**Background**

Small contract shops machine plates, housings and fixtures in batches of ten to a few hundred. Their spindles stand idle while the operator unclamps one job and clamps the next. They need an enclosed vertical machining centre with an automatic tool changer and a two-pallet changer, so that one job is set up outside while another is cut.

**Goals**

- Travels of at least 1100 mm sideways, 450 mm front to back and 550 mm vertically.
- Rapids of 30 m/min and a continuous feed thrust of 4 kN in every axis.
- A spindle of at least 20 kW that runs to 10,000 rpm.
- Pallets of at least 900 x 430 mm, each for 400 kg of work up to 400 mm high.
- At least 16 tools of up to 80 mm diameter and 4.5 kg, with all places full. A tool swap takes no more than 4 s.
- Chips delivered into a bin 600 mm high.

**Constraints**

- Volume: 120 machines a year. Direct cost: no more than EUR 95,000 each.
- Space with doors shut and without the chip bin: 5.8 m long, 3.0 m deep, 3.25 m high. Dry mass: no more than 7 t.
- It takes the customers' SK40 tool holders, and their fixtures bolt to 16 mm T-slots.
- Supply: 400 V three-phase, fused at 63 A, and shop air at 6 bar that can sag to 5.5 bar.
- Two shifts a day with water-based coolant and cast iron, steel and aluminium chips.
- If power or air fails, the tool, the work and every raised part must stay where they are.
- Safety to ISO 16090-1. Nobody may reach moving parts while loading.

## Design

**A heavy table that runs past its rails**

I start with what moves. A fixed column with the table on two crossed slides means that the Y drive carries saddle, table, pallet and 400 kg of work, about 1.6 t. The alternative is a travelling column. Column, head and magazine come to an estimated 1.9 t, and all their cables would travel too. The fixed column wins.

It has a price. At the end of a 1270 mm X travel, the table's load sits 635 mm off centre, while the Y rails stand at 340 mm. Table, clamp, pallet and work weigh about 1.0 t, the saddle 0.55 t. About the near rail that leaves 1000 x 0.295 - 550 x 0.34 = 108 kg m, or 1.6 kN of lift on the far rail, 680 mm away. Plain flat ways would need keepers. Size 35 profile rails hold in both directions and can be bought, so all three axes run on them, four blocks each.

All three axes also use one size of ball screw, 40 x 16, and one design of nut housing. X and Y have 14.3 N m motors: 2π x 14.3 / 0.016 x 0.9 = 5.05 kN. Z has 28 N m, which gives 9.9 kN. An estimated 450 kg of head takes 4.4 kN of that and leaves 5.5 kN upward. The Z motor has a brake, because a ball screw doesn't hold a head by itself.

Base, column, saddle, table and head are ribbed grey iron, GJL-300, with walls of 28 mm in base and column. A solid block of the base's envelope would weigh 0.88 x 1.65 x 0.354 x 7200 = 3.7 t against an estimated 1.55 t, and would break the 7 t limit.

**Two lanes instead of a turntable**

A turntable is the obvious pallet changer. Even the smallest pallets allowed, 900 x 430 mm side by side, sweep a circle of 1245 mm, and something must still push them in and out. But the table already moves front to back. If two fixed lanes stand one Y travel apart, the table chooses the lane itself and the turntable, its bearing and its drive disappear. My pallets are 1016 x 483 mm, so the lanes need more than 483 mm between centres. That is why Y gets 508 mm and not the 450 mm asked for. It leaves 25 mm between pallets.

A pallet has to travel 1624 mm from table to lane. A shuttle that did this in one stroke would lengthen the machine from 5.22 m to about 6.03 m, over the limit. So the shuttle strokes 812 mm twice and changes hooks halfway. Two hook shafts, one for each lane, carry two hooks each.

The pallet rolls on track rollers at most 276 mm apart. At least three a side carry it, so on average each sees no more than 530 x 9.81 / 6 = 870 N. On the table, disc springs pull it down onto ground pads by two T-ribs, and two air pistons of 200 mm bore release it. I estimate the clamp at 13 kN. A 4 kN cut at the top of a 400 mm part tips with 4 x 0.45 = 1.8 kN m. The clamp resists with 13 x 0.218 = 2.8 kN m about the pads' outer edge.

The door between work room and changer rises 750 mm. Its foot then stands at 1420 mm and the pallet's top at 900 mm, so 520 mm of work height passes.

The shuttle moves work up to 900 + 400 = 1300 mm high, 155 mm behind the changer's gates. Over a 1500 mm guard a person could reach it, so the guards are 2000 mm high, as ISO 13857 asks where no distance is left. Gates of that height would be 1065 mm long and strike the floor when they fold down from their hinges at 935 mm. So the gates end at 1500 mm, and the guard's frame closes the space above them. The guards' slots are 8 mm wide, which needs 20 mm of distance; slots of up to 10 mm would need 80 mm, and the pallet passes 66 mm behind the end guard. The top stays open for a hoist. The price is its lift: over the guard, with 400 mm of work and about 400 mm of sling, the hook must reach 2.8 m.

**A tool swap inside four seconds**

A carousel that the spindle visits itself would need no arm. But its worst case with 16 tools is eight steps. My 70 rpm index drive takes 0.86 s a step, which is 6.9 s before the new tool is even gripped. So the magazine turns to the next tool during the cut, and a double arm swaps both tools at once.

The drum holds 20 tools on a 270 mm radius, 84.5 mm apart, which leaves 4.5 mm between 80 mm tools. A Geneva wheel steps it and locks it. One cam drives the arm: one face swings it through a rack, the other lowers it through a lever, so swing and drop can't get out of step as two separate cylinders could. The drop is 115 mm. Taper and pull stud are 94.4 mm long, and the spindle's keys stand out 8 mm, so the stud clears them by 12.6 mm.

The cam turns at 110 x 20/90 = 24.4 rpm, or 147 degrees a second. Its 350 degrees take 2.4 s, and two stops of about 0.3 s for the drawbar make 3.0 s.

An air cylinder tips the lowest pocket down to the arm and holds it level the rest of the time. Air alone would let the pocket drop when it fails: a 4.5 kg tool, with its weight about 170 mm from the pivot, pulls at the rod with 4.5 x 9.81 x 170 / 28 = 270 N. So a sprung lock of 600 N clamps the rod, and a shuttle valve frees it while either port has air. A standard cylinder with this lock would be 198 mm long, but there are only 159 mm under the magazine's hub. A compact one takes 148 mm.

**Spindle and tool release**

A built-in motor makes the shortest spindle, but it is costly to buy and to repair. The ceiling allows an in-line motor: it ends 1078 mm above the nose, under a hood at 2735 mm. A bellows coupling joins a bought 22.4 kW motor to a cartridge that drops out downward.

Disc springs hold the tool, with an estimated 8.2 kN, and resist release with about 11 kN. The release piston works inside the motor's stool: 210 mm bore less a 70 mm hub gives 16.9 kN at 5.5 bar. That covers springs and return spring and leaves about 5 kN to knock the taper loose.

**Making 120 a year**

- Large castings are sand cast and stress relieved. Patterns pay at this number, and ribs cost little in sand. The rail beds stand proud as pads, so the faces between them stay as cast.
- Walls, roofs, covers and guards are DC01 sheet, mostly 2 mm, laser cut, bent and powder coated. Press tools wouldn't pay. So bent panels get straight bends and relieved corners.
- Tool pockets are the exception: 2400 a year justify a mould. They are PA6-GF30 with draft and cored-out thick places.
- Cam, pinions, Geneva wheel and arm shaft are 42CrMo4, machined and nitrided. The double arm is milled from C45.
- Profile rails, ball screws, couplings, motors, rolling bearings, standard cylinders, way covers and, except for one interface board, the electrical devices are bought. A central oiler feeds the three axes through two shifts.

**Order of assembly**

The base is levelled first, then come Y rails and screw, saddle, X rails and screw, column, Z rails and head, and the table. The spindle is built on the bench and goes in from below. The tool changer goes on as a unit, without its double arm. The receiver and first pallet follow. The chip pan slides on from the front, then doors, walls and roof close round it, and the arm is clamped on once the tub under the magazine is in. Pendant and cabinet follow. Then the pallet changer's stand is tied to the base, and the transfer door and the changer's guards go on last.

**Check against the brief**

- Travels: met, 1270 x 508 x 635 mm. With a pallet on, the nose stands 11 to 646 mm above it.
- Thrust: met, 5.05 kN in X and Y, 5.5 kN upward in Z.
- Rapids: 30 m/min needs 1875 rpm. X and Y: met, their motors are rated at 2000 rpm, and whirling allows the longest screw, with its 34 mm core, 15.1 x 34 x 10,000,000 / 1520² = 2222 rpm. Z: to be tested, its motor is rated at 1500 and must run above that. Its torque curve must leave more than the 12.5 N m that the head's weight takes.
- Spindle power: met, 22 kW, which is what the drive can give the 22.4 kW motor. Speed: the motor is rated for 12,000 rpm; the greased bearings' temperature at 10,000 is to be tested, once the catalogue limits of the 7014 and 6012 are shown to allow it.
- Pallet size and T-slots: met, 1016 x 483 mm and 16 mm. Load of 400 kg: the clamp is sized for it, with clamp force to be measured. The rollers' 870 N is an average; the worst-loaded one must still be compared with its rating. Work height: met, 400 mm. The door would let 520 mm pass, but the changer's guards are laid out for 400 mm, so taller work must stay off the pallets.
- Tools: 20, met; 80 mm diameter, met. The pocket's ball detent with 4.5 kg and the swap in 3.0 s are to be tested.
- SK40 holders: met by the spindle, the arm and the pockets, for pull studs with a 19 mm head. Whether the customers' studs match is still to be asked.
- Chips: the chute's outlet begins about 720 mm up, so the bin fits. The auger ends at the chute's knee and chips push each other up from there; long curls may jam. To be tested; if they do, the rising chute needs an auger of its own, as a straight one can't pass the knee.
- Space: met, 5.22 m long, 2.83 m deep with the pendant swung out, 2.93 m high. Mass: 6.3 t estimated, to be weighed.
- Supply: met, the main breaker is 50 A. Release at 5.5 bar: met by calculation. The pallet's pistons give 2 x 17.3 = 34.6 kN against springs and load of 13 x 12.5 / 7 + 5.2 = 28.4 kN.
- Power or air failure: missed at one place. Springs hold tool and pallet, brakes the head and the arm's cam, sprung rod locks the door and the magazine's lowest pocket. But a pallet that air has lifted for transfer sinks 4 mm onto the table's pads, or tilts if it is halfway out. Sprung bolts that only air draws back must slide under the raised clamp plate; they have to be sized for the gap there and for the disc springs' pull plus 530 kg of pallet and work. The model that follows doesn't have these bolts, and it can't be released until it does.
- Two shifts: to be tested with coolant and chips, after the life of screws, rails and spindle bearings is calculated.
- ISO 16090-1: the changer's guards have the height and the slots that ISO 13857 asks for, 2000 mm and 8 mm. The rest is to be tested, above all the 6 mm polycarbonate windows. Reach while loading: open. The gates have sensors but no locks, so they need locks unless the shuttle stops before a hand covers the 155 mm.
- Cost: not costed, so the EUR 95,000 stays open until parts and labour are priced. The shared feed parts, bought motor, untooled sheet and missing turntable serve it.

One more trade-off: both lanes stand at the very ends of Y travel, and transfer happens at the end of X. The axes have nothing left to correct a misplaced changer, so its stand must be levelled and aligned to the table.

design.py (build123d, millimetres) builds the pieces and their assembly, and ends with product, the parts list, where each made piece names the folder of its shop programs. Its other words: bodies: what moves as one, the first standing still; joins: how the copies of a body hold; joints: a tree, each at 0 in the pose drawn; stops: copies that meet at the end of a range; loops: pins that close a linkage; couples: gears, screws, belts and cables; followers: pushed along until they touch; springs: their two ends; order: each copy with the way it comes from, and how far; show: about six seconds of the product at work; carries: the load of its use; yearly: how many are made in a year; spec: the ratings, loads, sizes and flows of such a product; drives: what moves each axis; tools: tool points with their payload; harnesses: wires and cables with their ends, holds and runs, cut to length; fills: oil, gas, sand, potting or vacuum in a vessel, not drawn. Part 1 of 12:

FILE: design.py
"""Vertical machining centre, 1270 x 508 x 635, with a side-mounted tool changer and a two-pallet changer."""

import math
import re
from functools import cache
from itertools import accumulate, pairwise

from build123d import *

# x = 0 at the spindle, y = 0 at the front wall, z = 0 at the floor. Castings and panels that exist once have the
# machine's datum as their origin; repeated pieces, spindle, magazine and pendant have their own.

# ---------------------------------------------------------------- main sizes

X_TRAVEL, Y_TRAVEL, Z_TRAVEL = 1270, 508, 635
SPINDLE_Y = 790
TABLE_L, TABLE_W, TABLE_T, TABLE_PAD = 1321, 457, 78, 12
TABLE_Z = 800
NOSE_Z = TABLE_Z + 742  # the head stands at the top of its travel
SHEET = 2

# T-slot 16
SLOT_W, SLOT_HEAD_W, SLOT_HEAD_H, SLOT_DEEP = 16, 28, 11, 27
TABLE_SLOTS = (-125, 0, 125)

# Profile rails 35 with flange blocks, and 25 with square blocks
RAIL = {35: dict(w=34, h=29, waist=25, pitch=80, hole=9, head=14, sink=12),
        25: dict(w=23, h=22, waist=16.6, pitch=60, hole=7, head=11, sink=9)}
BLOCK = {35: dict(h=48, gap=7.5, w=100, body=68, flange=18, over=112.4, steel=80, along=62, across=82, thread=10, deep=18),
         25: dict(h=40, gap=5.5, w=48, body=48, flange=10, over=84, steel=58, along=35, across=35, thread=6, deep=8)}
GUIDE_H = BLOCK[35]["h"]

# Ball screws 40 x 16 and 25 x 10, with their supports BK/BF30 and BK/BF20
BALL = {40: dict(lead=16, nut=63, long=105, flange=93, thick=14, flat=70, circle=78, hole=9, angles=(15, 45, 135, 165, 195, 225, 315, 345),
                 journal=30, seat=76, end=25, end_l=38, tail=21),
        25: dict(lead=10, nut=40, long=70, flange=62, thick=12, flat=48, circle=51, hole=6.6, angles=(0, 45, 135, 180, 225, 315),
                 journal=20, seat=58, end=17, end_l=25, tail=16)}
SUPPORT = {40: dict(w=128, h=89, axis=51, ear=78, top=76, across=102, along=23, hole=14, fixed=45, cover=14, inner=63, free=32, od=62, wide=16),
           25: dict(w=88, h=60, axis=34, ear=50, top=52, across=70, along=19, hole=9, fixed=35, cover=8, inner=47, free=26, od=42, wide=12)}

# Servo flanges 130, 180 and 80, each with its bellows coupling
SERVO = {130: dict(circle=145, hole=9, spigot=110, rise=6, flange=12, shaft=24, out=65, body=208, coupling=(66, 83, 31)),
         180: dict(circle=200, hole=13.5, spigot=114.3, rise=3.2, flange=18, shaft=35, out=79, body=255, coupling=(81, 95, 36)),
         80: dict(circle=90, hole=6.6, spigot=70, rise=3, flange=8, shaft=19, out=35, body=112, coupling=(49, 59, 22))}

# The stack of slides
SCREW_DROP = 90  # from a slide's underside to its screw
TROUGH_W, TROUGH_DROP = 176, 80  # the trough round a screw, and its floor under the axis
X_SEAT = TABLE_Z - TABLE_T - TABLE_PAD - GUIDE_H
SADDLE_L, SADDLE_W, SADDLE_H = 2661, 400, 160
SADDLE_Z = X_SEAT - SADDLE_H
Y_SEAT = SADDLE_Z - GUIDE_H
Z_SEAT = 1410
HEAD_BACK = Z_SEAT - GUIDE_H
X_SCREW_Z, Y_SCREW_Z, Z_SCREW_Y = X_SEAT + GUIDE_H - SCREW_DROP, SADDLE_Z - SCREW_DROP, HEAD_BACK + SCREW_DROP
X_RAIL_L, Y_RAIL_L, Z_RAIL_L = 2040, 920, 1200
X_RAIL_Y, Y_RAIL_X, Z_RAIL_X, Z_RAIL_MID = 140, 340, 130, 1590
X_BLOCK_X, Y_BLOCK_Y, Z_BLOCK_Z = 310, 140, (1700, 2120)
X_THREAD, Y_THREAD, Z_THREAD = 1520, 760, 900
HOUSING_W, HOUSING_L, HOUSING_UNDER = 100, 80, 42  # nut housing 40
BRACKET_W, BRACKET_T, BRACKET_FOOT = 166, 20, 90
PAD, RAIL_BED_W, RAIL_SHOULDER = 5, 60, 5  # how far a machined pad stands out of its casting
BUFFER_D, BUFFER_L, SENSOR_D, SENSOR_L = 60, 54, 12, 70
OIL_Y, METER_W, METER_Z, METER_OUTLET_Z = SCREW_DROP - 11, 32, (125, 195), (150, 170)  # the oil meter beside a nut
OIL_TUBE_D = 4
LOCK_NUTS = {d: (d, outer, wide) for d, outer, wide in ((20, 32, 10), (30, 45, 10), (40, 58, 14), (50, 70, 14), (60, 80, 16), (70, 92, 18))}
SENSOR_NUTS = {"home": 37, "release": 64, "gate": 13}  # from a proximity switch's face back to its lock nut
ROLL_PIN = (5, 30)
G1_8, G1_4, G3_8, G3_4 = 9.73, 13.16, 16.66, 26.44

BASE_X, BASE_Y, BASE_Z, BASE_WALL = 440, (230, 1880), (90, Y_SEAT - 10), 28
BASE_NOSE_Y, BASE_CELLS = 188, 5
FOOT_X, FOOT_Y, OUTRIGGER_TOP = 580, (400, 1080, 1760), 220
COLUMN_X, COLUMN_Y, COLUMN_TOP, COLUMN_WALL = 250, (Z_SEAT + 10, 1850), 2225, 28
COLUMN_FOOT_X, COLUMN_FOOT_Y, COLUMN_FOOT_T, GUSSET_Y = 400, 1394, 60, (1510, 1635, 1760)
LEDGE_Z = (612, 660)  # closes the rear wall between the Y and Z covers
MOTOR_PLATE_T = 20

# Telescopic covers: boxes, outside width, side height, roof, box length, stagger; the arm, rivet and height of the scissor linkage that spaces the boxes
X_COVER = dict(n=6, w=448, h=101.5, roof=0, box=285, lap=7, arm=140, rivet=4, level=75.5)
Y_COVER = dict(n=6, w=820, h=114, roof=25, box=125, lap=5, arm=60, rivet=3, level=86)
Z_COVER = dict(n=9, w=680, h=42, roof=0, box=150, lap=9, arm=55, rivet=5, level=4)
COVER_T, COVER_STEP, SCISSOR_T = 1.5, 4, 3
Z_COVER_Y, Z_COVER_TAIL = 1340, 40
Z_COVER_TOP = LEDGE_Z[1] + Z_TRAVEL + Z_COVER["box"] + (Z_COVER["n"] - 1) * Z_COVER["lap"]
CHIN_Y = Z_COVER_Y - Z_COVER["h"] + COVER_T
LEDGE_Y = CHIN_Y + (Z_COVER["n"] - 1) * COVER_STEP


# Head and spindle
HEAD_X, HEAD_WALL, HEAD_Z, HEAD_PLATE_X, HEAD_PLATE_TOP = 130, 25, (NOSE_Z + 118, NOSE_Z + 368), 190, 2180
TAPER_D, TAPER_L = 44.45, 68.4  # SK40 spindle, 7:24
TAPER_END = TAPER_D - TAPER_L * 7 / 24
NOSE_D, KEY_W, KEY_R, KEY_SEAT = 88.9, 15.9, (26, 43), 8
CARTRIDGE_D, CARTRIDGE_FLANGE, CARTRIDGE_TOP = 140, 190, 345
FRONT_BEARING, REAR_BEARING, HUB_BEARING = (70, 110, 20), (60, 95, 18), (40, 80, 18)  # 7014, 6012, 6208
FRONT_BEARING_Z, REAR_BEARING_Z, SHAFT_TOP, SHAFT_END_D, SHAFT_BORE, GRIP_BORE = (32, 102), 300, 514, 50, 32, 28
FRONT_THREAD_Z, REAR_THREAD_Z = (123, 142), (319, 336)
GRIP_RELIEF = [(GRIP_BORE, 83.5), (35, 80), (35, TAPER_L)]  # the gripper opens in this wide bore
SPRING_Z, SPRING_FREE, DRAWBAR_D, GRIP_Z, GRIP_BALL_D, GRIP_BALL_Z = (134, 380), 261.8, 16, (77.5, 103, 124), 7, 85  # 8.2 kN on the tool, 11 kN released
GRIP_ANGLES, BALL_SEAT_D, BALL_SEAT_R, BALL_SEAT_FLOOR = range(0, 360, 60), GRIP_BALL_D + 0.1, 3, 7.4  # a seat's round floor leaves a mouth of 6.45 in the cage's bore, which keeps its ball in
STUD_END, DRAWBAR_STROKE, RELEASE_GAP, RELEASE_PIN_D, RELEASE_PIN_Z, RELEASE_COLLAR = TAPER_L + 26, 6, 1, 12, 394, (76, 22)
KNOCK_OUT = 0.5  # the end of the stroke pushes the holder out of the taper
DRAWBAR_TIP = STUD_END + DRAWBAR_STROKE - KNOCK_OUT
RELEASE_BORE, RELEASE_HUB, RELEASE_WEB_Z, RELEASE_SEAL_Z = 210, 70, (436, 456), (423, 450)  # 18.5 kN at 6 bar, 16.9 kN at 5.5
STOOL_D, STOOL_BARREL, STOOL_SQUARE, STOOL_SPIGOT, STOOL_Z = 204, (234, 452), 260, (220, 4), HEAD_Z[1] - NOSE_Z
NOSE_CAP_CIRCLE, LABYRINTH_Z, PURGE_ANGLE, PURGE_Z = 125, (12, 20), 105, 105.5
CARTRIDGE_END, NOSE_NIP, PURGE_FLOOR = FRONT_BEARING_Z[0] - 2, 0.03, FRONT_BEARING_Z[0] - 5  # the nose cap's spigot is ground to suit the bearings' stack, and nips it
SPINDLE_COUPLING, SPINDLE_MOTOR_SHAFT, SPINDLE_ROTOR_L = (110, 118, 42), (42, 80), 400
RELEASE_PIN_L, RELEASE_CORD = 70, 3
STOOL_TOP = SHAFT_TOP + SPINDLE_COUPLING[1] - 2 * SPINDLE_COUPLING[2] + SPINDLE_MOTOR_SHAFT[1]
RING_X, RING_Z, RING_D, RING_WALL, RING_BEND, RING_SOCKET, MANIFOLD_Y, MANIFOLD_H = 120, HEAD_Z[0] - 20, 22, 3, 95, 15, (960, 1000), 40
HOOD_X, HOOD_Y, HOOD_SEAM, HOOD_TOP, HOOD_BEVEL = 195, (560, 1330), 950, 2735, 32
CHAIN_X, CHAIN_START, CHAIN_PITCH, CHAIN_H, CHAIN_FOOT = (35, 180), (800, HOOD_TOP + 34), 63, 50, 34
CHAIN_LIE = (87, 52, 17, -18, *[-45] * 8)  # the slope of each link, from the head to the column

# Tool changer
ARM_R, ARM_LIFT, ARM_SHAFT_D, ARM_Z = 250, 115, 40, (-30, -9.3)
PLUNGER, PLUNGER_D, PLUNGER_L, PLUNGER_STROKE = (-22, ARM_R - 29.6, -18), 10, 40, 8.5  # the middle of its nose
PLUNGER_SPRING = dict(wire=1.4, outer=9.5, active_coils=17, free_length=58, fitted_length=42)
# The arm's lock: as the arm leaves the boss under the cam box, a pin rises behind each plunger's tail
PLUNGER_TAIL, LOCK_PIN, LOCK_PIN_D, LOCK_PIN_STROKE, ARM_DOWEL = (6, 173.7), (-27.2, 42), 10, 4.5, (4, 20)
LOCK_SPRING = dict(wire=1, outer=12.6, active_coils=5, free_length=28, fitted_length=16)
LOCK_SPRING_TOP, LOCK_PIN_TOP, CAM_BOSS_D = ARM_Z[1] + LOCK_SPRING["fitted_length"], 18, 106
CAM_BOSS_Z = NOSE_Z + LOCK_PIN_TOP
POCKETS, PIVOT_R, POCKET_L, POCKET_OFFSET, KNOB = 20, 290, 148, 20, 28
DISC_Z, DISC_R, POCKET_W, POCKET_STOP, TRUNNION_D, KEEPER_T, KEEPER_BORE = (-12, 7), PIVOT_R + 15, 20, -23.5, 14, 3, 460
KNOB_R, KNOB_W, POCKET_ROLLER, ROLLER_NOTCH, POCKET_KEY = 12, 36, (KNOB - 4, 0, -34), 17, ((26, 31), 15.6, 8)  # the key's radii, width and length
TRACK_D, TRACK_Z, HUB_THREAD_Z, HOME_R = 2 * (PIVOT_R + KNOB - KNOB_R) - 0.2, (-47, -35), (-117, -131), 128
DETENT_D, DETENT_L, DETENT_Z = 12, 22, POCKET_L - TAPER_L - 16.5  # 140 N pull a holder past its ball
# A Geneva drive steps the magazine a pocket for each turn of its crank, and locks it for 198 degrees of that turn
INDEX_C, INDEX_LOCK_R, INDEX_PLAY, INDEX_WHEEL_Z, CRANK_Z, CRANK_BUSH_Z, HUB_FLANGE_D = 180, 18, 0.05, (DISC_Z[0] - 12, DISC_Z[0]), (-37, -25, -13), (-69, -39), 88
INDEX_WHEEL_R, CRANK_R = (INDEX_C * share(math.pi / POCKETS) for share in (math.cos, math.sin))
MAGAZINE_X, MAGAZINE_Z = POCKET_OFFSET - 2 * ARM_R, NOSE_Z + POCKET_L + PIVOT_R
MAGAZINE_PLATE_X, MAGAZINE_ARM_Z, SLING_HOLE = (-390, -370), (1820, 2140), (1140, 2060)
DRUM_R, DRUM_X = 350, (-625, -217)

# Cam box. One face of the cam moves a rack that swings the arm, the other a lever that lowers it. The cam turns forward for one change and back for the next
CAM_BOX_X, CAM_BOX_Y, CAM_BOX_Z, CAM_BOX_WALL, CAM_BOX_STEP = (MAGAZINE_PLATE_X[1], -215), (670, 1245), (1590, 1960), 14, 1885
ARM_BUSH_Z, ARM_BUSH, ARM_SQUARE, ARM_SQUARE_R = (CAM_BOX_Z[0] + 10, CAM_BOX_STEP - 30), (50, 30), 18, 2.5
ARM_SEAL, GASKET_T, CAM_LID_T, CAM_BORE, CAM_AXLE_D, LEVER_POST_L, ARM_MOTOR_CORE = (52, 7), 0.5, 10, 32, 25, 47.5, 72
CAM_X, CAM_Y, CAM_Z, CAM_T, CAM_GROOVE, CAM_ROLLER_D = -319, 1005, 1800, 30, 10, 16
CAM_HALF_GROOVE = CAM_ROLLER_D / 2 + 0.02
CAM_MODULE, CAM_TEETH, DRIVE_TEETH, BACKLASH, SWING_BACKLASH = 3, 90, 20, 0.1, 0.03
RACK_MODULE, SWING_TEETH, SWING_TEETH_Z, SWING_RACK_D, SWING_RACK_X, SWING_START_R = 2, 18, (-15, 10), 25, -276, 30
LEVER_X, LEVER_T, LEVER_PIVOT, LEVER_L, LEVER_ROLLER = -333, 12, (1135, 1702.5), 347, 130
# Cam angle and the arm's swing, or its drop. The motor stops in two dwells of 18 degrees, about CAM_DWELLS, while the spindle lets go and grips
SWING_CYCLE = [(0, 0), (14, 0), (86, 90), (144, 90), (230, 270), (288, 270), (336, 180), (350, 180)]
LIFT_CYCLE = [(0, 0), (104, 0), (152, ARM_LIFT), (222, ARM_LIFT), (270, 0), (360, 0)]
CAM_DWELLS = (95, 279)

# Enclosure
WALL_X, WING_X, WING_Y, REAR_Y, TOP_Z = 1488, 1575, 110, 1345, 1800
EAVES_Z, FLANGE, LONG_BEND = TOP_Z - SHEET, 40, 6
SKIRT_Z, SKIRT_IN, BAND_Z = 100, 55, (325, 495)
FORK_X, FORK_Z = (405, 685), (170, 268)
DOORWAY_X, SILL_Z, DOORWAY_R, DOORWAY_FLANGE = 648, 765, 60, 16
DOOR_X, DOOR_Y, DOOR_Z, DOOR_TRAVEL = (1, 668), (22, 398), (580, 1780), 590
DOOR_PANE_X, DOOR_PANE_Z, PANE_T = (60, 590), (840, 1667), 6
DOOR_WINDOW = [(120, 857, 40), (574, 857, 45), (574, 1650, 45), (74, 1650, 45), (74, 1210, 30), (120, 1160, 30)]
HANDLE_X, HANDLE_Z, DOOR_HANDLE = 42, (850, 1145), (65, 22, 8)  # its reach, tube and thread
ROLLER_D, DOOR_ROLLER_X, DOOR_ROLLER_Z = 26, (60, 610), (605, 1758)
TRACK_X, TRACK_LIP = 625, 8  # a track's middle, and the lip that keeps the rollers in it
BEAM_Y, BEAM_H, BEAM_INLET_D, LEAD_HOLE_D, BOX_WALL = (418, 478), 60, 30, 20, 4
SIDE_WINDOW_Y, SIDE_WINDOW_Z = (400, 1140), (760, 1570)
TUB_Z, TUB_KNEE_Y, TUB_SLOT_X = 1570, 690, (-1150, -440)
AUGER_Y, AUGER_Z, AUGER_D, AUGER_PITCH, TROUGH_X = 165, 300, 86, 90, (-1440, 1130)
CHUTE_D, CHUTE_FLANGE_X, CHUTE_KNEE_X, CHUTE_RISE, CHUTE_L = 160, -1510, -1640, 50, 790
RACK_X, RACK_Z, RACK_W, RACK_DEEP, RACK_PITCH = -1105, (1535, 1100), 390, 90, 84
SHELF_X, SHELF_Z, SHELF_DEEP, MAT_Y = (-1335, -955), (675, 815), 250, -172
BOARD_X, BOARD_Z, SELECTOR_PLATE = (1126, 1545), (853, 1828), (48, 72)
FOLDER_X, FOLDER_Z, FOLDER_DEEP = (1183, 1345), (1485, 1752), 28
BOARD_BUTTONS = [(1425, 1195), (1490, 1195), (1458, 1132), (1425, 1082), (1490, 1082), (1458, 1030)]
SWIVEL, PENDANT_TURN, PENDANT_SWING, SWIVEL_PIN_R, SWIVEL_THREAD_Z = (930, -170), 10, 60, 47, (-7, -22)
PENDANT_X, PENDANT_Y, PENDANT_Z, PENDANT_TOP_T = (-135, 345), (-92, 55), (1110, 1775), 6
PENDANT_HANDLE = (240, 45, 18, 6)  # span, reach, bar and thread
BOOM_X, BOOM_Y, BOOM_Z = (790, 1030), (-250, 200), (TOP_Z + 6, TOP_Z + 126)
BOOM_PLUG_WELDS = [(BOOM_X[0] + 40, 110), (BOOM_X[1] - 40, 110)]
CABINET_X, CABINET_Y, CABINET_Z, CABINET_PAD_Z, CABINET_LIP = (-650, 430), (1880, 2260), (480, 1980), (700, 1800), 18
EXTRACTOR, EXTRACTOR_Z = (1255, 1600), 1500
TANK_X, TANK_Y, TANK_Z, TANK_T = (-1400, -660), (110, 2100), (70, 235), 3

# Pallet changer
PALLET_L, PALLET_W, PALLET_T, PALLET_RECESS, PALLET_SLOTS = 1016, 483, 50, 10, (-160, -80, 0, 80, 160)
PALLET_Z, PALLET_LIFT = TABLE_Z + 46, 4  # its underside when clamped; the drive keys stay 3 over it at the end of Z
PALLET_PLAY, PALLET_FLARE, PALLET_RAMP = 0.5, (40, 5), (20, 2)  # beside the rails, and the lead-ins at both ends, sideways and upward
LANE_Z = PALLET_Z + PALLET_LIFT

# The clamp: disc springs draw a plate down, and the pallet with it by two T-ribs (13 kN). Two air pistons lift the plate:
# its ribs let go, and after CLAMP_OPEN its rollers take the pallet up, which then runs that far clear of plate and ribs all round
CLAMP_OPEN = 1.5
CLAMP_LIFT = PALLET_LIFT + CLAMP_OPEN
RECEIVER_FLOOR, RECEIVER_PAD_X, RECEIVER_PAD_Y, LOCATORS = TABLE_Z + 18, 440, (172, 218), [(-400, -195), (400, 195)]
RECEIVER_END = -PALLET_L / 2 - 1 - SENSOR_NUTS["home"]
CLAMP_X, CLAMP_Z, CLAMP_RIB_X, CLAMP_RIB_Y, CLAMP_SLOT = 500, (RECEIVER_FLOOR + 1, PALLET_Z + PALLET_RECESS - 2 * CLAMP_OPEN), 440, 118, (14, 23, 10, 19)
LIFT_BORE, LIFT_PISTON_X, LIFT_PISTON_T, LIFT_SEAL_Z, LIFT_GALLERY = 200, 130, 20, 13, (60, PALLET_Z + 1)
CLAMP_POST_X, CLAMP_SPRING, CLAMP_SPRING_Z, CLAMP_SPRING_FREE = 340, (100, 51), (7, 31), 31
JET_X, JET_Y, JET_D, SEAT_GALLERY_X, SEAT_GALLERY_Z, SEAT_GALLERY_D = 300, 180, 3, -480, TABLE_Z + 9, 6  # air sweeps the pads, and its pressure rises once the pallet shuts all four jets
LIFT_SEAL, LIFT_LEAD_IN, LIFT_LEAD_ANGLE = (LIFT_BORE - 8, 5), 3.6, 20
DIAMOND_W, DIAMOND_TURN = 13, Rot(0, 0, math.degrees(math.atan2(*LOCATORS[1][::-1])))  # its flats face the round pin
LOCK_X, LOCK_STROKE, LOCK_BOLT = 140, 10, (11.95, 40, 101)

LANE_Y, LANE_W = (SPINDLE_Y - Y_TRAVEL / 2, SPINDLE_Y + Y_TRAVEL / 2), 300
SHUTTLE_STROKE, HOOK_NOTCH_X = 812, 470
PALLET_HOME = X_TRAVEL / 2 + 2 * SHUTTLE_STROKE
LANE_X, LANE_RAIL_T, LANE_RAIL_Z = (1340, PALLET_HOME + PALLET_L / 2), 30, (LANE_Z - 84, LANE_Z + 6)
HATCH_Y, HATCH_Z, HATCH_LIFT, HATCH_ROD_X, ROD_LOCK_L = (280, 1300), (700, 1680), 750, 1435, 48
COMPACT_ENDS = (44, 15)  # a compact air cylinder's length beyond its stroke, and its caps
BEARER_X, BEARER_Y = 1375, (60, REAR_Y - FLANGE - 2)  # the tube under the roof that carries the transfer door
HEADER_X, HEADER_Z, LIFTER_Z = WALL_X + 32, (1690, EAVES_Z), 1880
GUARD_X, GUARD_Y, GUARD_Z, GUARD_SILL = (1685, 2833), (140, 1440), (795, 1500), 930
GUARD_TOP = 2000  # nobody reaches over this to work 1300 high; the gates end at GUARD_Z, so that they can fold down
GATE_X, GATE_HINGE = (1754, 2764), (GUARD_Y[0] - 9, GUARD_SILL + 5)
LOUVRE, LOUVRE_PITCH, LOUVRE_Z = (78, 8), 164, (1052, 1208, 1364)
TRAY_X, TRAY_Y, TRAY_Z, TRAY_T, TRAY_SILL = (1693, 2805), (170, 1410), 480, 3, 730
LEG_X, LEG_Y, END_LEG_X, SOLE_Z = 1755, 420, (2715, 2865), (105, 125)
LEG_SOLE, END_LEG_SOLE = (200, 130), (156, 146)
TIE_X, TIE_Y, TIE_Z, TIE_T = (FOOT_X + 60, LEG_X - LEG_SOLE[0] / 2), (345, 435), (62, 140), 8  # from the base to the changer's front leg, under the skirt
CROSS_BEAM_X, CROSS_BEAM_Z, CROSS_BEAM_WALL = (LEG_X, 2740), (TRAY_Z + TRAY_T, TRAY_Z + TRAY_T + 150), 8
SPINE_Z, SPINE_W = CROSS_BEAM_Z[1] + 20, 180
SHUTTLE_RAIL_L, SHUTTLE_THREAD, SHUTTLE_ARM_Z = 1080, 920, (740, 785)
HOOK_Y, HOOK_Z, HOOK_T, HOOK_L, HOOK_SHAFT_D, HOOK_PLAY, ACTUATOR_X, ACTUATOR_TANG = 20, LANE_Z - 21, 15, 47, 16, 0.45, 2785, (4, (12, 25))
TANG_PLAY = 0.2  # the three lugs carry a hook shaft, and the actuator only turns it
HOOK_LUG_X = (PALLET_HOME + HOOK_NOTCH_X - SHUTTLE_STROKE - 1.5 * HOOK_T - HOOK_PLAY, 2300, PALLET_HOME + HOOK_NOTCH_X + HOOK_T / 2 + HOOK_PLAY)  # the outer lugs take the hooks' thrust
END_BOX_X, END_BOX_Y, END_BOX_Z = 3000, (650, 930), (470, 1070)
TUNNEL_Z, GUARD_HOLE_Z = 680, (825, 900, 965, 1465, 1960)

# Services. Ducts are given by their centre lines
MOUNTING_Y, MOUNTING_T, DUCT_W, DUCT_WALL, ROOF_DUCT_H, GLAND_L, SOCKET_L = CABINET_Y[0] + 17, 3, 80, 1.5, 36, 10, 6
DUCT_X, DUCT_Y, DUCT_Z, RISER_X = (-570, 350), MOUNTING_Y + DUCT_W / 2, (650, 970, 1590, 1890), CABINET_X[1] + DUCT_W / 2
DUCT_SLOT = (14, 6.5)  # in a wiring duct's floor, for its screws
FLOOR_DUCT_Z, ROOF_DUCT_Y, ROOF_DUCT_Z, TOP_DUCT_Z = 415, 530, TOP_Z + ROOF_DUCT_H / 2, CABINET_Z[1] + SHEET + DUCT_W / 2
CONTROL_Z, DRIVE_Z, SWITCH_Z, TERMINAL_Y = 810, 1290, 1740, MOUNTING_Y + 68  # the three rows in the cabinet
UNIT_SIZES = {"Main switch": (130, 125, 110), "Earth block": (84, 85, 100), "Contactor": (70, 130, 110), "Circuit breaker": (54, 120, 100), "Power supply": (80, 125, 110), "Motor starter": (54, 120, 100),
              "Spindle drive": (240, 250, 380), "Servo drive": (130, 250, 380),
              "Distributor": (116, 85, 100), "Safety controller": (172, 110, 100), "Controller": (120, 110, 100), "Terminal coupler": (140, 90, 100), "Board carrier": (206, 30, 76)}  # wide, deep, high
PCB_SIZE, PCB_CHANNELS, PCB_PITCH = (200, 70, 1.6), 8, 21
RESISTOR_Y, VENT_HOLE, VENT_DEEP, MULLION_Y, MULLION_W, UNIT_NOSE = (1980, 2160), 223, 80, CABINET_Y[1] - SHEET, 56, 10
CABINET_DOOR_T, CABINET_GASKET_W = 20, 10
CABINET_DOOR_X, CABINET_DOOR_Z = [sorted((x, sum(CABINET_X) / 2 + 2 * s)) for s, x in zip((-1, 1), CABINET_X)], (CABINET_Z[0] + 2, CABINET_Z[1] - 2)
SERVO_SOCKET_X, SPINDLE_SOCKET_X, Z_CHAIN_LANES = (-22, 20), (-45, -5, 40), (62, 92, 120, 152)
DRAG_CHAINS = {"X": dict(r=55, h=22, w=32, lower=X_TRAVEL / 4 + 10, upper=X_TRAVEL / 4 + 10), "Y": dict(r=60, h=28, w=32, lower=Y_TRAVEL / 4 + 10, upper=Y_TRAVEL / 4 + 10),
               "Shuttle": dict(r=32, h=20, w=16, lower=SHUTTLE_STROKE / 2 + 15, upper=15)}  # bend radius, section, and the two straights as drawn
DRAG_LANE, DRAG_MOUTH, DRAG_TIE, DRAG_RELIEF = 68, 15, 30, 36  # beside and along the nut's housing; from the mouth back to the tie and to the strain relief
COILS = [((-42, -30, -745), 32, 8, -38, 180), ((-5, 120, -755), 40, 9, 44, -20)]  # the blow guns' hoses: centre, radius, turns, pitch, first angle


# ---------------------------------------------------------------- features that many pieces share

ADD, CUT, KEEP = Mode.ADD, Mode.SUBTRACT, Mode.INTERSECT
RIGHT, LEFT, BACK, FRONT, UP, DOWN = (1, 0, 0), (-1, 0, 0), (0, 1, 0), (0, -1, 0), (0, 0, 1), (0, 0, -1)
SIDES = (-1, 1)
WAY = {"X": RIGHT, "Y": BACK, "Z": UP}


def across(axis, at):
    """The sketch plane square to an axis. Its coordinates are y, z for X; x, z for Y; x, y for Z."""
    return {"X": Plane.YZ.offset(at), "Y": Plane.XZ.offset(-at), "Z": Plane.XY.offset(at)}[axis]


def frame(origin, z, x=None):
    return Plane(origin, x_dir=x, z_dir=z).location


def spot(place, x=0, y=0, z=0):
    """A point of a placed piece, in the machine's frame."""
    return tuple(round(v, 4) for v in (place * Pos(x, y, z)).position)


def heading(place, way=UP):
    return tuple(round(b - a, 4) for a, b in zip(spot(place), spot(place, *way)))


def grid(xs, ys, zs):
    many = lambda v: v if isinstance(v, (tuple, list, range)) else (v,)
    return [(x, y, z) for x in many(xs) for y in many(ys) for z in many(zs)]


def either(*offsets, about=0):
    return [about + s * v for v in offsets for s in SIDES]


def polar(radius, angle, about=(0, 0)):
    return about[0] + radius * math.cos(math.radians(angle)), about[1] + radius * math.sin(math.radians(angle))


def bolt_circle(d, n, start=45, about=(0, 0)):
    return [polar(d / 2, start + 360 * k / n, about) for k in range(n)]


def oblong(us, vs, r=0):
    return [(us[0], vs[0], r), (us[1], vs[0], r), (us[1], vs[1], r), (us[0], vs[1], r)]


def outline(points):
    """A face within the corners (u, v), rounded where a radius follows."""
    if sum(p[0] * q[1] - q[0] * p[1] for p, q in zip(points, [*points[1:], points[0]])) < 0:
        points = points[::-1]
    corners, turns = [Vector(p[0], p[1]) for p in points], []
    for k, corner in enumerate(corners):
        r = points[k][2] if len(points[k]) > 2 else 0
        a, b = (corners[k - 1] - corner).normalized(), (corners[(k + 1) % len(corners)] - corner).normalized()
        half = math.radians(a.get_angle(b)) / 2
        turns.append([corner + a * (r / math.tan(half)), corner + (a + b).normalized() * (r / math.sin(half) - r), corner + b * (r / math.tan(half))] if r else [corner])
    edges = []
    for turn, after in zip(turns, [*turns[1:], turns[0]]):
        if len(turn) == 3:
            edges.append(Edge.make_three_point_arc(*turn))
        if (turn[-1] - after[0]).length > 1e-6:
            edges.append(Edge.make_line(turn[-1], after[0]))
    return Face(Wire(edges))


def prism(axis, span, *outlines, mode=ADD):
    """Extrudes outlines along an axis, over the span."""
    extrude([across(axis, min(span)) * outline(o) for o in outlines], max(span) - min(span), dir=WAY[axis], mode=mode)


def cored(axis, span, *outlines, r=10):
    """Cuts the rooms of a casting, with fillets at both ends."""
    with BuildPart() as rooms:
        prism(axis, span, *outlines)
        fillet(rooms.faces().filter_by(Axis((0, 0, 0), WAY[axis])).edges(), r)
    add(rooms.part, mode=CUT)


def block(xs, ys, zs, mode=ADD):
    prism("Z", zs, oblong(xs, ys), mode=mode)


def rod(axis, span, d, *centres, mode=ADD):
    """Round bosses or holes along an axis."""
    discs = [across(axis, min(span)) * Pos(*c) * Face(Wire.make_circle(d / 2)) for c in centres or [(0, 0)]]
    extrude(discs, max(span) - min(span), dir=WAY[axis], mode=mode)


def turned(profile, mode=ADD):
    """Revolves a profile of (diameter, z) about z."""
    revolve(Plane.XZ * outline([(p[0] / 2, *p[1:]) for p in profile]), Axis.Z, mode=mode)


def folded(axis, span, line, t=SHEET, mode=ADD):
    """Sheet bent along a line of corners. The metal lies on the line's left; an inside radius is one thickness unless its corner names one."""
    ways = [(Vector(*q[:2]) - Vector(*p[:2])).normalized() for p, q in zip(line, line[1:])]
    near, far = [], []
    for p, a, b in zip(line, [ways[0], *ways], [*ways, ways[-1]]):
        turn, r = a.cross(b).Z, p[2] if len(p) > 2 else t
        mitre = Vector(-a.Y - b.Y, a.X + b.X) * (t / (1 + a.dot(b)))
        radii = (0, 0) if abs(turn) < 1e-9 else (r + t, r) if turn > 0 else (r, r + t)
        near.append((*p[:2], radii[0]))
        far.append((p[0] + mitre.X, p[1] + mitre.Y, radii[1]))
    prism(axis, span, near + far[::-1], mode=mode)


def tray(axis, at, us, vs, depth, flanges="uUvV", t=SHEET):
    """A panel square to the axis, its outer face at `at`, with flanges `depth` long (signed) on its low and high u and v edges."""
    names, spans = [n for n in "XYZ" if n != axis], (sorted(us), sorted(vs))
    for k, (low, high) in enumerate(("uU", "vV")):
        (a, b), (c, d), (other_low, other_high) = spans[k], spans[1 - k], ("vV", "uU")[k]
        if low not in flanges and high not in flanges:
            continue
        line = [(a, at + depth)] * (low in flanges) + [(a, at), (b, at)] + [(b, at + depth)] * (high in flanges)
        swapped = axis < names[k]
        line = [p[::-1] for p in line] if swapped else line
        relief = 2 * t + 0.5
        folded(names[1 - k], (c + relief * (other_low in flanges), d - relief * (other_high in flanges)), line if (depth > 0) != swapped else line[::-1], t)


def pipe(points, d, radius, bore=0):
    """Rod or tube bent through points in space."""
    with BuildLine(mode=Mode.PRIVATE) as path:
        FilletPolyline(*points, radius=radius)
    start = Plane(points[0], z_dir=Vector(points[1]) - Vector(points[0]))
    sweep(Face(Wire.make_circle(d / 2, start), [Wire.make_circle(bore / 2, start)] if bore else []), path.wire())


@cache
def ring(outer, inner, length):
    with BuildPart() as part:
        turned(oblong((inner, outer), (0, length)))
    return part.part


def hexagon(flats, zs, mode=ADD):
    prism("Z", zs, bolt_circle(flats / math.cos(math.pi / 6), 6, 0), mode=mode)


def gear(module, teeth, zs, first=0, backlash=BACKLASH):
    """Spur teeth of 20 degrees about z, the first at the angle `first`."""
    pitch = module * teeth / 2
    base, root, tip = pitch * math.cos(math.radians(20)), pitch - 1.25 * module, pitch + module
    involute = lambda r: math.degrees(math.tan(math.acos(base / r)) - math.acos(base / r))
    flank = [(r, 90 / teeth - math.degrees(backlash / 2 / pitch) + involute(pitch) - involute(r)) for r in (max(base, root + 0.1 * module), pitch, tip)]
    edges = []
    for k in range(teeth):
        middle, foot = first + 360 * k / teeth, flank[0][1]
        up, down = ([polar(r, middle + s * half) for r, half in flank] for s in SIDES)
        gap = [down[0], polar(root, middle + foot), polar(root, middle + 360 / teeth - foot), polar(flank[0][0], middle + 360 / teeth - foot)]
        edges += [Edge.make_three_point_arc(*up), Edge.make_three_point_arc(up[2], polar(tip, middle), down[2]), Edge.make_three_point_arc(*down[::-1]), *map(Edge.make_line, gap, gap[1:])]
    extrude(Pos(0, 0, zs[0]) * Face(Wire(edges)), zs[1] - zs[0], dir=UP)


def other_hand(piece, about=Plane.YZ):
    with BuildPart() as part:
        add(piece)
        mirror(about=about, mode=Mode.REPLACE)
    return part.part


# ---------------------------------------------------------------- screws

PITCH = {4: 0.7, 5: 0.8, 6: 1, 8: 1.25, 10: 1.5, 12: 1.75, 16: 2, 20: 2.5, 24: 3, G1_8: 0.907, G1_4: 1.337, G3_8: 1.337, G3_4: 1.814}
CLEARANCE = {4: 4.5, 4.8: 5.5, 5: 5.5, 6: 6.6, 8: 9, 10: 11, 12: 13.5, 16: 17.5, 24: 26}
CAP_HEAD = {4: (7, 3), 5: (8.5, 4), 6: (10, 5), 8: (13, 6), 10: (16, 8), 12: (18, 10), 16: (24, 14), 24: (36, 19)}  # head, key
COUNTERBORE = {4: 8, 5: 10, 6: 11, 8: 15, 10: 18, 12: 20, 16: 26, 24: 40}
BUTTON_HEAD = {5: (9.5, 3), 6: (10.5, 4), 8: (14, 5)}
TAPPING_PILOT = 3.8
STANDARD = {"Cap": "ISO4762 M", "Button": "ISO7380 M", "Tapping": "TAPPING "}
SCREW_PLACES = {}  # (kind, d, length): the places of all its copies


def screw_name(kind, d, length):
    return f"{kind} screw {'M' * (kind != 'Tapping')}{d}x{length}"


class Screws:
    """One screwed joint. Its points lie on the face of the tapped piece, `way` leads into it, and `grip` is what the heads draw down.
    With `places`, points and way are a piece's own, and the joint stands once at each place."""

    def __init__(self, kind, d, length, way, grip, points, places=(Pos(),)):
        self.kind, self.d, self.length, self.grip = kind, d, length, grip
        self.deep = math.ceil(length - grip + d / 2)
        self.own = [frame(p, way) for p in points]
        self.all = [place * hole for place in places for hole in self.own]
        copies = SCREW_PLACES.setdefault((kind, d, length), [])
        self.names = [f"{screw_name(kind, d, length)}-{len(copies) + k + 1}" for k in range(len(self.all))]
        copies += [hole * Pos(0, 0, -grip) * Rot(180, 0, 0) for hole in self.all]


def sheet_screws(way, points, grip=SHEET, length=13, places=(Pos(),)):
    return Screws("Tapping", 4.8, length, way, grip, points, places)


def drill(holes):
    """Cuts holes (place, diameter, from, to)."""
    add([Solid.make_cylinder(d / 2, b - a, Plane(place).offset(a)) for place, d, a, b in holes], mode=CUT)


def clear(*joints, sink=0, own=False):
    """Clearance holes of screwed joints, counterbored over `sink` behind the heads."""
    drill([(p, CLEARANCE[j.d], -j.grip, 0) for j in joints for p in (j.own if own else j.all)])
    if sink:
        drill([(p, COUNTERBORE[j.d], -j.grip - sink, -j.grip) for j in joints for p in (j.own if own else j.all)])


def tap(*joints, own=False):
    """Tapped holes, or the pilots of tapping screws, half a diameter deeper than the screws reach."""
    drill([(p, TAPPING_PILOT if j.kind == "Tapping" else j.d, 0, j.deep) for j in joints for p in (j.own if own else j.all)])


@cache
def make_screw(kind, d, length):
    with BuildPart() as screw:
        if kind == "Cap":
            (head, key), high = CAP_HEAD[d], d
            crown = [(head, 0.9 * d), (head - 0.2 * d, high)]
        elif kind == "Button":
            (head, key), high = BUTTON_HEAD[d], 0.55 * d
            crown = [(head, 0.12 * d), (0.8 * head, 0.36 * d), (0.5 * head, high)]
        else:
            head, key, high = 9.1, 2.5, 4
            crown = [(head, 2.3), (6.1, high)]
        tip = [(1, -length), (d, 0.8 * d - length)] if kind == "Tapping" else [(d, -length)]
        turned([(0, -length), *tip, (d, 0), (head, 0), *crown, (0, high)])
        hexagon(key, (high / 2, high), CUT)
    return screw.part


def screws(kind, d, length):
    return [place * make_screw(kind, d, length) for place in SCREW_PLACES[kind, d, length]]


# ---------------------------------------------------------------- frame and feed axes: places and screwed joints


def rail_holes(size, length):
    count = int((length - 40) // RAIL[size]["pitch"]) + 1
    return [(k - (count - 1) / 2) * RAIL[size]["pitch"] for k in range(count)]


def block_holes(size):
    return grid(either(BLOCK[size]["along"] / 2), either(BLOCK[size]["across"] / 2), BLOCK[size]["h"])


def motor_reach(size, flange):
    """From a screw's shoulder back to its motor's flange."""
    _, length, hub = SERVO[flange]["coupling"]
    return BALL[size]["seat"] + BALL[size]["end_l"] + length - 2 * hub + SERVO[flange]["out"]


class Feed:
    """A ball screw drive. `place` is the screw's fixed shoulder, with z along the thread and y toward the slide; the nut's flange seats at `nut`."""

    def __init__(self, place, size, thread, nut, flange):
        ball, support, servo = BALL[size], SUPPORT[size], SERVO[flange]
        self.screw = place
        self.nut = place * Pos(0, 0, nut)
        self.tail = place * Pos(0, 0, thread + support["wide"] / 2)
        self.lock_nut = place * Pos(0, 0, -support["inner"]) * Rot(180, 0, 0)
        self.coupling = place * Pos(0, 0, servo["coupling"][2] - ball["seat"] - ball["end_l"]) * Rot(180, 0, 0)
        self.flange = place * Pos(0, 0, -motor_reach(size, flange))
        foot, nut_screw = {40: ((12, 100), (8, 30)), 25: ((8, 65), (6, 25))}[size]
        motor_screw = {130: (8, 25), 180: (12, 40), 80: (6, 20)}[flange]
        feet = either(support["across"] / 2), -support["axis"]
        rows = [*either(support["along"] / 2, about=-2 - support["fixed"] / 2), thread + support["wide"] / 2]
        self.seats = [spot(place, y=-support["axis"], z=z) for z in (sum(rows[:2]) / 2, rows[2])]  # the middle of each support's foot
        self.support_screws = Screws("Cap", *foot, FRONT, support["ear"], grid(*feet, rows), [place])
        self.nut_screws = Screws("Cap", *nut_screw, UP, ball["thick"], [(*polar(ball["circle"] / 2, a), 0) for a in ball["angles"]], [self.nut])
        self.motor_screws = Screws("Cap", *motor_screw, UP, servo["flange"], [(*p, 0) for p in bolt_circle(servo["circle"], 4)], [self.flange])
        if size == 40:
            self.housing_screws = Screws("Cap", 10, 45, FRONT, 30, grid(either(35), SCREW_DROP, either(25, about=HOUSING_L / 2)), [self.nut])
            self.meter_screws = Screws("Cap", 5, 30, BACK, 2 * (SCREW_DROP - OIL_Y), [(10 * s, SCREW_DROP, z - 8 * s) for s, z in zip(SIDES, METER_Z)], [self.nut])
            self.buffers = [place, place * Pos(0, 0, thread - 20 - BUFFER_L)]
            self.sensor = place * frame((0, -HOUSING_UNDER - 2, 95), BACK, RIGHT)
        if flange == 130:
            self.bracket_screws = Screws("Cap", 10, 45, FRONT, BRACKET_T, grid(either(52), -TROUGH_DROP, (42, 72)), [self.flange])


X_FEED = Feed(frame((X_THREAD / 2, SPINDLE_Y, X_SCREW_Z), LEFT, FRONT), 40, X_THREAD, (X_THREAD - HOUSING_L) / 2, 130)
Y_FEED = Feed(frame((0, SPINDLE_Y + Y_THREAD / 2, Y_SCREW_Z), FRONT, RIGHT), 40, Y_THREAD, (Y_THREAD - HOUSING_L) / 2, 130)
Z_FEED = Feed(frame((0, Z_SCREW_Y, COLUMN_TOP + MOTOR_PLATE_T - motor_reach(40, 180)), DOWN, RIGHT), 40, Z_THREAD, 90, 180)
FEEDS = (X_FEED, Y_FEED, Z_FEED)

X_RAILS = [Pos(0, y, X_SEAT) for y in either(X_RAIL_Y, about=SPINDLE_Y)]
Y_RAILS = [frame((x, SPINDLE_Y, Y_SEAT), UP, BACK) for x in either(Y_RAIL_X)]
Z_RAILS = [frame((x, Z_SEAT, Z_RAIL_MID), FRONT, UP) for x in either(Z_RAIL_X)]
X_BLOCKS = [rail * Pos(x, 0, 0) for rail in X_RAILS for x in either(X_BLOCK_X)]
Y_BLOCKS = [rail * Pos(y, 0, 0) for rail in Y_RAILS for y in either(Y_BLOCK_Y)]
Z_BLOCKS = [rail * Pos(z - Z_RAIL_MID, 0, 0) for rail in Z_RAILS for z in Z_BLOCK_Z]
X_RAIL_SCREWS, Y_RAIL_SCREWS, Z_RAIL_SCREWS = (Screws("Cap", 8, 30, DOWN, RAIL[35]["h"] - RAIL[35]["sink"], grid(rail_holes(35, length), 0, 0), rails)
                                               for length, rails in ((X_RAIL_L, X_RAILS), (Y_RAIL_L, Y_RAILS), (Z_RAIL_L, Z_RAILS)))
X_BLOCK_SCREWS, Y_BLOCK_SCREWS, Z_BLOCK_SCREWS = (Screws("Cap", 10, 45, DOWN, 30, block_holes(35), blocks) for blocks in (X_BLOCKS, Y_BLOCKS, Z_BLOCKS))

BASE_FEET = grid(either(FOOT_X), FOOT_Y, 0)
COLUMN_SCREWS = Screws("Cap", 24, 100, DOWN, COLUMN_FOOT_T, grid(either(COLUMN_FOOT_X - 45), (1450, 1570, 1700, 1820), Y_SEAT))
OILER = frame((COLUMN_X, 1660, 1250), UP, BACK)
OILER_SCREWS = Screws("Cap", 6, 20, BACK, 6, grid(either(111), 0, 162), [OILER])
MOTOR_PLATE_SCREWS = Screws("Cap", 12, 40, DOWN, MOTOR_PLATE_T, grid(either(125), (1445, 1535), COLUMN_TOP))

# A cover's frame: x from its fixed end toward the slide, its open side on z = 0
X_COVER_ENDS = [frame((s * (SADDLE_L / 2 + 2), SPINDLE_Y, X_SCREW_Z), UP, (-s, 0, 0)) for s in SIDES]
Y_FRONT_END = frame((0, BASE_NOSE_Y - 2, BASE_Z[1] + 2), UP, BACK)
Y_REAR_END = frame((0, COLUMN_FOOT_Y, BASE_Z[1] + 2), UP, FRONT)
Z_COVER_END = frame((0, Z_COVER_Y, LEDGE_Z[1]), FRONT, UP)


def box_place(end, cover, k, drawn_out):
    return end * Pos(k * (cover["lap"] + drawn_out / (cover["n"] - 1)), 0, 0)


def servo_sockets(flange):
    """For power and for the encoder: in the motor's end, or under the small one."""
    long = SERVO[flange]["body"]
    return [frame((0, -flange / 2 - SOCKET_L, z - long), FRONT) for z in (45, 14)] if flange == 80 else [frame((x, 0, -long - SOCKET_L), DOWN) for x in SERVO_SOCKET_X]


def feed_copy(axis, part):
    """Like parts of the three feeds are copies of one piece; Z has a larger motor, and the shuttle a smaller screw."""
    own = axis == "Shuttle" or axis == "Z" and part.startswith(("motor", "coupling"))
    return f"{axis} {part}-1" if own else f"Feed {part}-{'XYZ'.index(axis) + 1}"


def scissor_places(end, cover, drawn_out):
    """One bar on each box, every other one turned over."""
    slant = math.degrees(math.acos((cover["lap"] + drawn_out / (cover["n"] - 1)) / 2 / cover["arm"]))
    pivot = Pos(cover["box"] - cover["rivet"] / 2 - 0.5, 0, cover["level"])
    return [box_place(end, cover, k, drawn_out) * pivot * Rot(180 * (k % 2), 0, 0) * Rot(0, 0, slant) for k in range(cover["n"])]


X_SCISSORS = [scissor_places(end, X_COVER, X_TRAVEL / 2) for end in X_COVER_ENDS]
Y_SCISSORS = [scissor_places(end, Y_COVER, Y_TRAVEL / 2) for end in (Y_FRONT_END, Y_REAR_END)]
Z_SCISSORS = [scissor_places(Z_COVER_END, Z_COVER, Z_TRAVEL)]
X_COVER_END_SCREWS = [Screws("Button", 6, 12, RIGHT, 2, grid(2, either(150), 20), [end]) for end in X_COVER_ENDS]
X_COVER_SLIDE_SCREWS = [Screws("Button", 6, 12, RIGHT, 2, grid(2, (-180, 0, 180), 122), [box_place(end, X_COVER, 5, X_TRAVEL / 2)]) for end in X_COVER_ENDS]
Y_FRONT_END_SCREWS = Screws("Button", 6, 12, RIGHT, 2, grid(2, (-300, 0, 300), -20), [Y_FRONT_END])
Y_REAR_END_SCREWS = Screws("Button", 6, 12, LEFT, 2, grid(0, either(210), 148), [Y_REAR_END])
Y_COVER_SLIDE_SCREWS = [Screws("Button", 6, 12, RIGHT, 2, grid(Y_COVER["box"], (-340, 0, 340), 152), [box_place(end, Y_COVER, 5, Y_TRAVEL / 2)]) for end in (Y_FRONT_END, Y_REAR_END)]
Z_COVER_END_SCREWS = Screws("Button", 6, 12, BACK, COVER_T, grid((-180, 0, 180), LEDGE_Y, LEDGE_Z[1] - Z_COVER_TAIL / 2))
Z_COVER_SLIDE_SCREWS = Screws("Button", 6, 12, BACK, COVER_T, grid((-150, 0, 150), CHIN_Y, Z_COVER_TOP + Z_COVER_TAIL / 2))
APRON_SCREWS = Screws("Button", 6, 12, BACK, SHEET, grid(either(200, 600), SPINDLE_Y - TABLE_W / 2, TABLE_Z - 20))


# ---------------------------------------------------------------- head and tool changer: places and screwed joints

SPINDLE = Pos(0, SPINDLE_Y, NOSE_Z)
ROTOR = SPINDLE * Rot(0, 0, 90)  # stopped where the arm's key finds the holder's slot
DRIVE_KEYS = [ROTOR * Rot(0, 0, a) for a in (0, 180)]
GRIP_BALLS = [ROTOR * Rot(0, 0, a) * Pos((GRIP_BORE - GRIP_BALL_D) / 2, 0, GRIP_BALL_Z) for a in GRIP_ANGLES]
RELEASE_SEALS = [(RELEASE_BORE - 5, RELEASE_SEAL_Z[0]), (RELEASE_HUB - 5, RELEASE_SEAL_Z[1])]
RETURN_SPRING_Z = (STOOL_Z - STOOL_SPIGOT[1], RELEASE_PIN_Z + RELEASE_COLLAR[1] / 2 + RELEASE_GAP)
RELEASE_PORT = frame((STOOL_BARREL[0] / 2 - 1, 0, sum(RELEASE_WEB_Z) / 2), RIGHT, UP)
RELEASE_SENSOR = frame((-RELEASE_HUB / 2 - 1, 0, RELEASE_WEB_Z[1] + 9), RIGHT, UP)
PURGE_PORT = Rot(0, 0, PURGE_ANGLE) * frame((CARTRIDGE_FLANGE / 2 - 2, 0, PURGE_Z), RIGHT, UP)
SPINDLE_MOTOR = SPINDLE * Pos(0, 0, STOOL_TOP) * Rot(180, 0, 0)
NOZZLES = [Pos(s * RING_X, y, RING_Z) * Rot(0, 0, 90 + 90 * s) for s in SIDES for y in (800, 860)]
KEY_SCREWS = Screws("Cap", 6, 20, UP, 9, [(sum(KEY_R) / 2, 0, KEY_SEAT)], DRIVE_KEYS)
NOSE_CAP_SCREWS = Screws("Cap", 6, 25, UP, 14, [(*p, CARTRIDGE_END) for p in bolt_circle(NOSE_CAP_CIRCLE, 6, 0)], [SPINDLE])
CARTRIDGE_SCREWS = Screws("Cap", 10, 45, UP, 25, [(*p, HEAD_Z[0] - NOSE_Z) for p in bolt_circle(166, 6, 30)], [SPINDLE])
STOOL_SCREWS = Screws("Cap", 12, 40, DOWN, 20, [(*p, STOOL_Z) for p in bolt_circle(280, 4)], [SPINDLE])
SPINDLE_MOTOR_SCREWS = Screws("Cap", 12, 40, DOWN, 20, [(*p, STOOL_TOP) for p in bolt_circle(300, 4)], [SPINDLE])
MANIFOLD_SCREWS = Screws("Cap", 8, 30, UP, 15, grid(either(70), sum(MANIFOLD_Y) / 2, HEAD_Z[0]))
HOOD_FRONT_BOSSES, HOOD_SIDE_BOSSES = [(880, 1700), (880, 1880)], [(1000, 1700), (1000, 1880), (1290, 1700), (1290, 2120)]
HOOD_FRONT_SCREWS, HOOD_SIDE_SCREWS = ([Screws("Button", 6, 12, (-s, 0, 0), SHEET, [(s * (HOOD_X - SHEET), *p) for p in bosses]) for s in SIDES] for bosses in (HOOD_FRONT_BOSSES, HOOD_SIDE_BOSSES))
HOOD_LID_SCREWS = [sheet_screws((-s, 0, 0), grid(s * (HOOD_X - SHEET), (660, 920, 990, 1290), HOOD_TOP - 15)) for s in SIDES]
CHAIN_POST_SCREWS = Screws("Cap", 8, 25, DOWN, 4, grid(222, (1450, 1570), COLUMN_TOP))
CHAIN_PINS = list(accumulate(CHAIN_LIE, lambda pin, slope: polar(CHAIN_PITCH, slope, pin), initial=CHAIN_START))
CHAIN_END_Y = CHAIN_PINS[-1][0] + CHAIN_FOOT
CHAIN_LINKS = [frame((sum(CHAIN_X) / 2, *pin), RIGHT, BACK) * Rot(0, 0, slope) for pin, slope in zip(CHAIN_PINS, CHAIN_LIE)]
CHAIN_ENDS = [frame((sum(CHAIN_X) / 2, *pin), RIGHT, way) for pin, way in ((CHAIN_PINS[0], DOWN), (CHAIN_PINS[-1], BACK))]
CHAIN_SCREWS = Screws("Button", 5, 8, RIGHT, 3, grid(CHAIN_FOOT, -40, either(40)), CHAIN_ENDS)

# The magazine's frame: z the way the tools point, x down to the pocket that tips
MAGAZINE = frame((MAGAZINE_X, SPINDLE_Y, MAGAZINE_Z), LEFT, DOWN)
POCKET_SEATS = [Rot(0, 0, 360 * k / POCKETS) * Pos(PIVOT_R, 0, 0) for k in range(POCKETS)]
POCKET_PLACES = [MAGAZINE * seat for seat in POCKET_SEATS]
DETENT = frame((-POCKET_OFFSET, -10, DETENT_Z), BACK)

HUB_BEARINGS = [MAGAZINE * Pos(0, 0, z) for z in (-58, -116)]
POCKET_ROLLERS = [place * frame(POCKET_ROLLER, DOWN, RIGHT) for place in POCKET_PLACES]
HOME_HOLE, COUNT_SLOT = polar(HOME_R, 243), polar(160, 225)
MAGAZINE_SENSORS = [MAGAZINE * Pos(*p, INDEX_WHEEL_Z[0] - 2) for p in (COUNT_SLOT, HOME_HOLE)]  # both 2 from the steel wheel
CRANK = MAGAZINE * Pos(-INDEX_C, 0, 0) * Rot(0, 0, 180)  # in the middle of its dwell
INDEX_MOTOR = CRANK * Pos(0, 0, -135)
TILT_CYLINDER = MAGAZINE * frame((214, 0, -66), RIGHT, BACK)
ARM = Pos(-ARM_R, SPINDLE_Y, NOSE_Z)
PLUNGERS = [Rot(0, 0, a) * frame(PLUNGER, BACK, RIGHT) for a in (0, 180)]
PLUNGER_PINS = [Rot(0, 0, a) * Pos(PLUNGER[0] + PLUNGER_D / 2, PLUNGER[1] - PLUNGER_L + 10, ARM_Z[0]) for a in (0, 180)]
LOCK_PINS = [Rot(0, 0, a) * Pos(*LOCK_PIN) for a in (0, 180)]
LOCK_DOWEL = frame((-ARM_DOWEL[1] / 2, 0, LOCK_SPRING_TOP + ARM_DOWEL[0] / 2), RIGHT)
CAM = frame((CAM_X, CAM_Y, CAM_Z), RIGHT, BACK)
ARM_MOTOR = frame((CAM_BOX_X[0], CAM_Y + CAM_MODULE * (CAM_TEETH + DRIVE_TEETH) / 2, CAM_Z), RIGHT, BACK)
DRIVE_PINION = ARM_MOTOR * Pos(0, 0, CAM_X - CAM_BOX_X[0])
SWING_PINION, PINION_CAP = (Pos(-ARM_R, SPINDLE_Y, z) for z in (CAM_Z, CAM_BOX_STEP))
LIFT_GROOVE_Z = either(CAM_HALF_GROOVE, about=LEVER_PIVOT[1] + ARM_LIFT / 2 - NOSE_Z)
COLLAR_PIN_Z = LIFT_GROOVE_Z[1] + 5.5
OIL_FILLER, OIL_DRAIN = frame((SWING_RACK_X, CAM_BOX_Y[0], CAM_Z), FRONT, UP), frame((CAM_X, 1140, CAM_BOX_Z[0]), DOWN, RIGHT)
SWING_RACK = Pos(SWING_RACK_X, SPINDLE_Y, CAM_Z)
RACK_RATE = math.pi * RACK_MODULE * SWING_TEETH / 360  # mm for a degree of swing
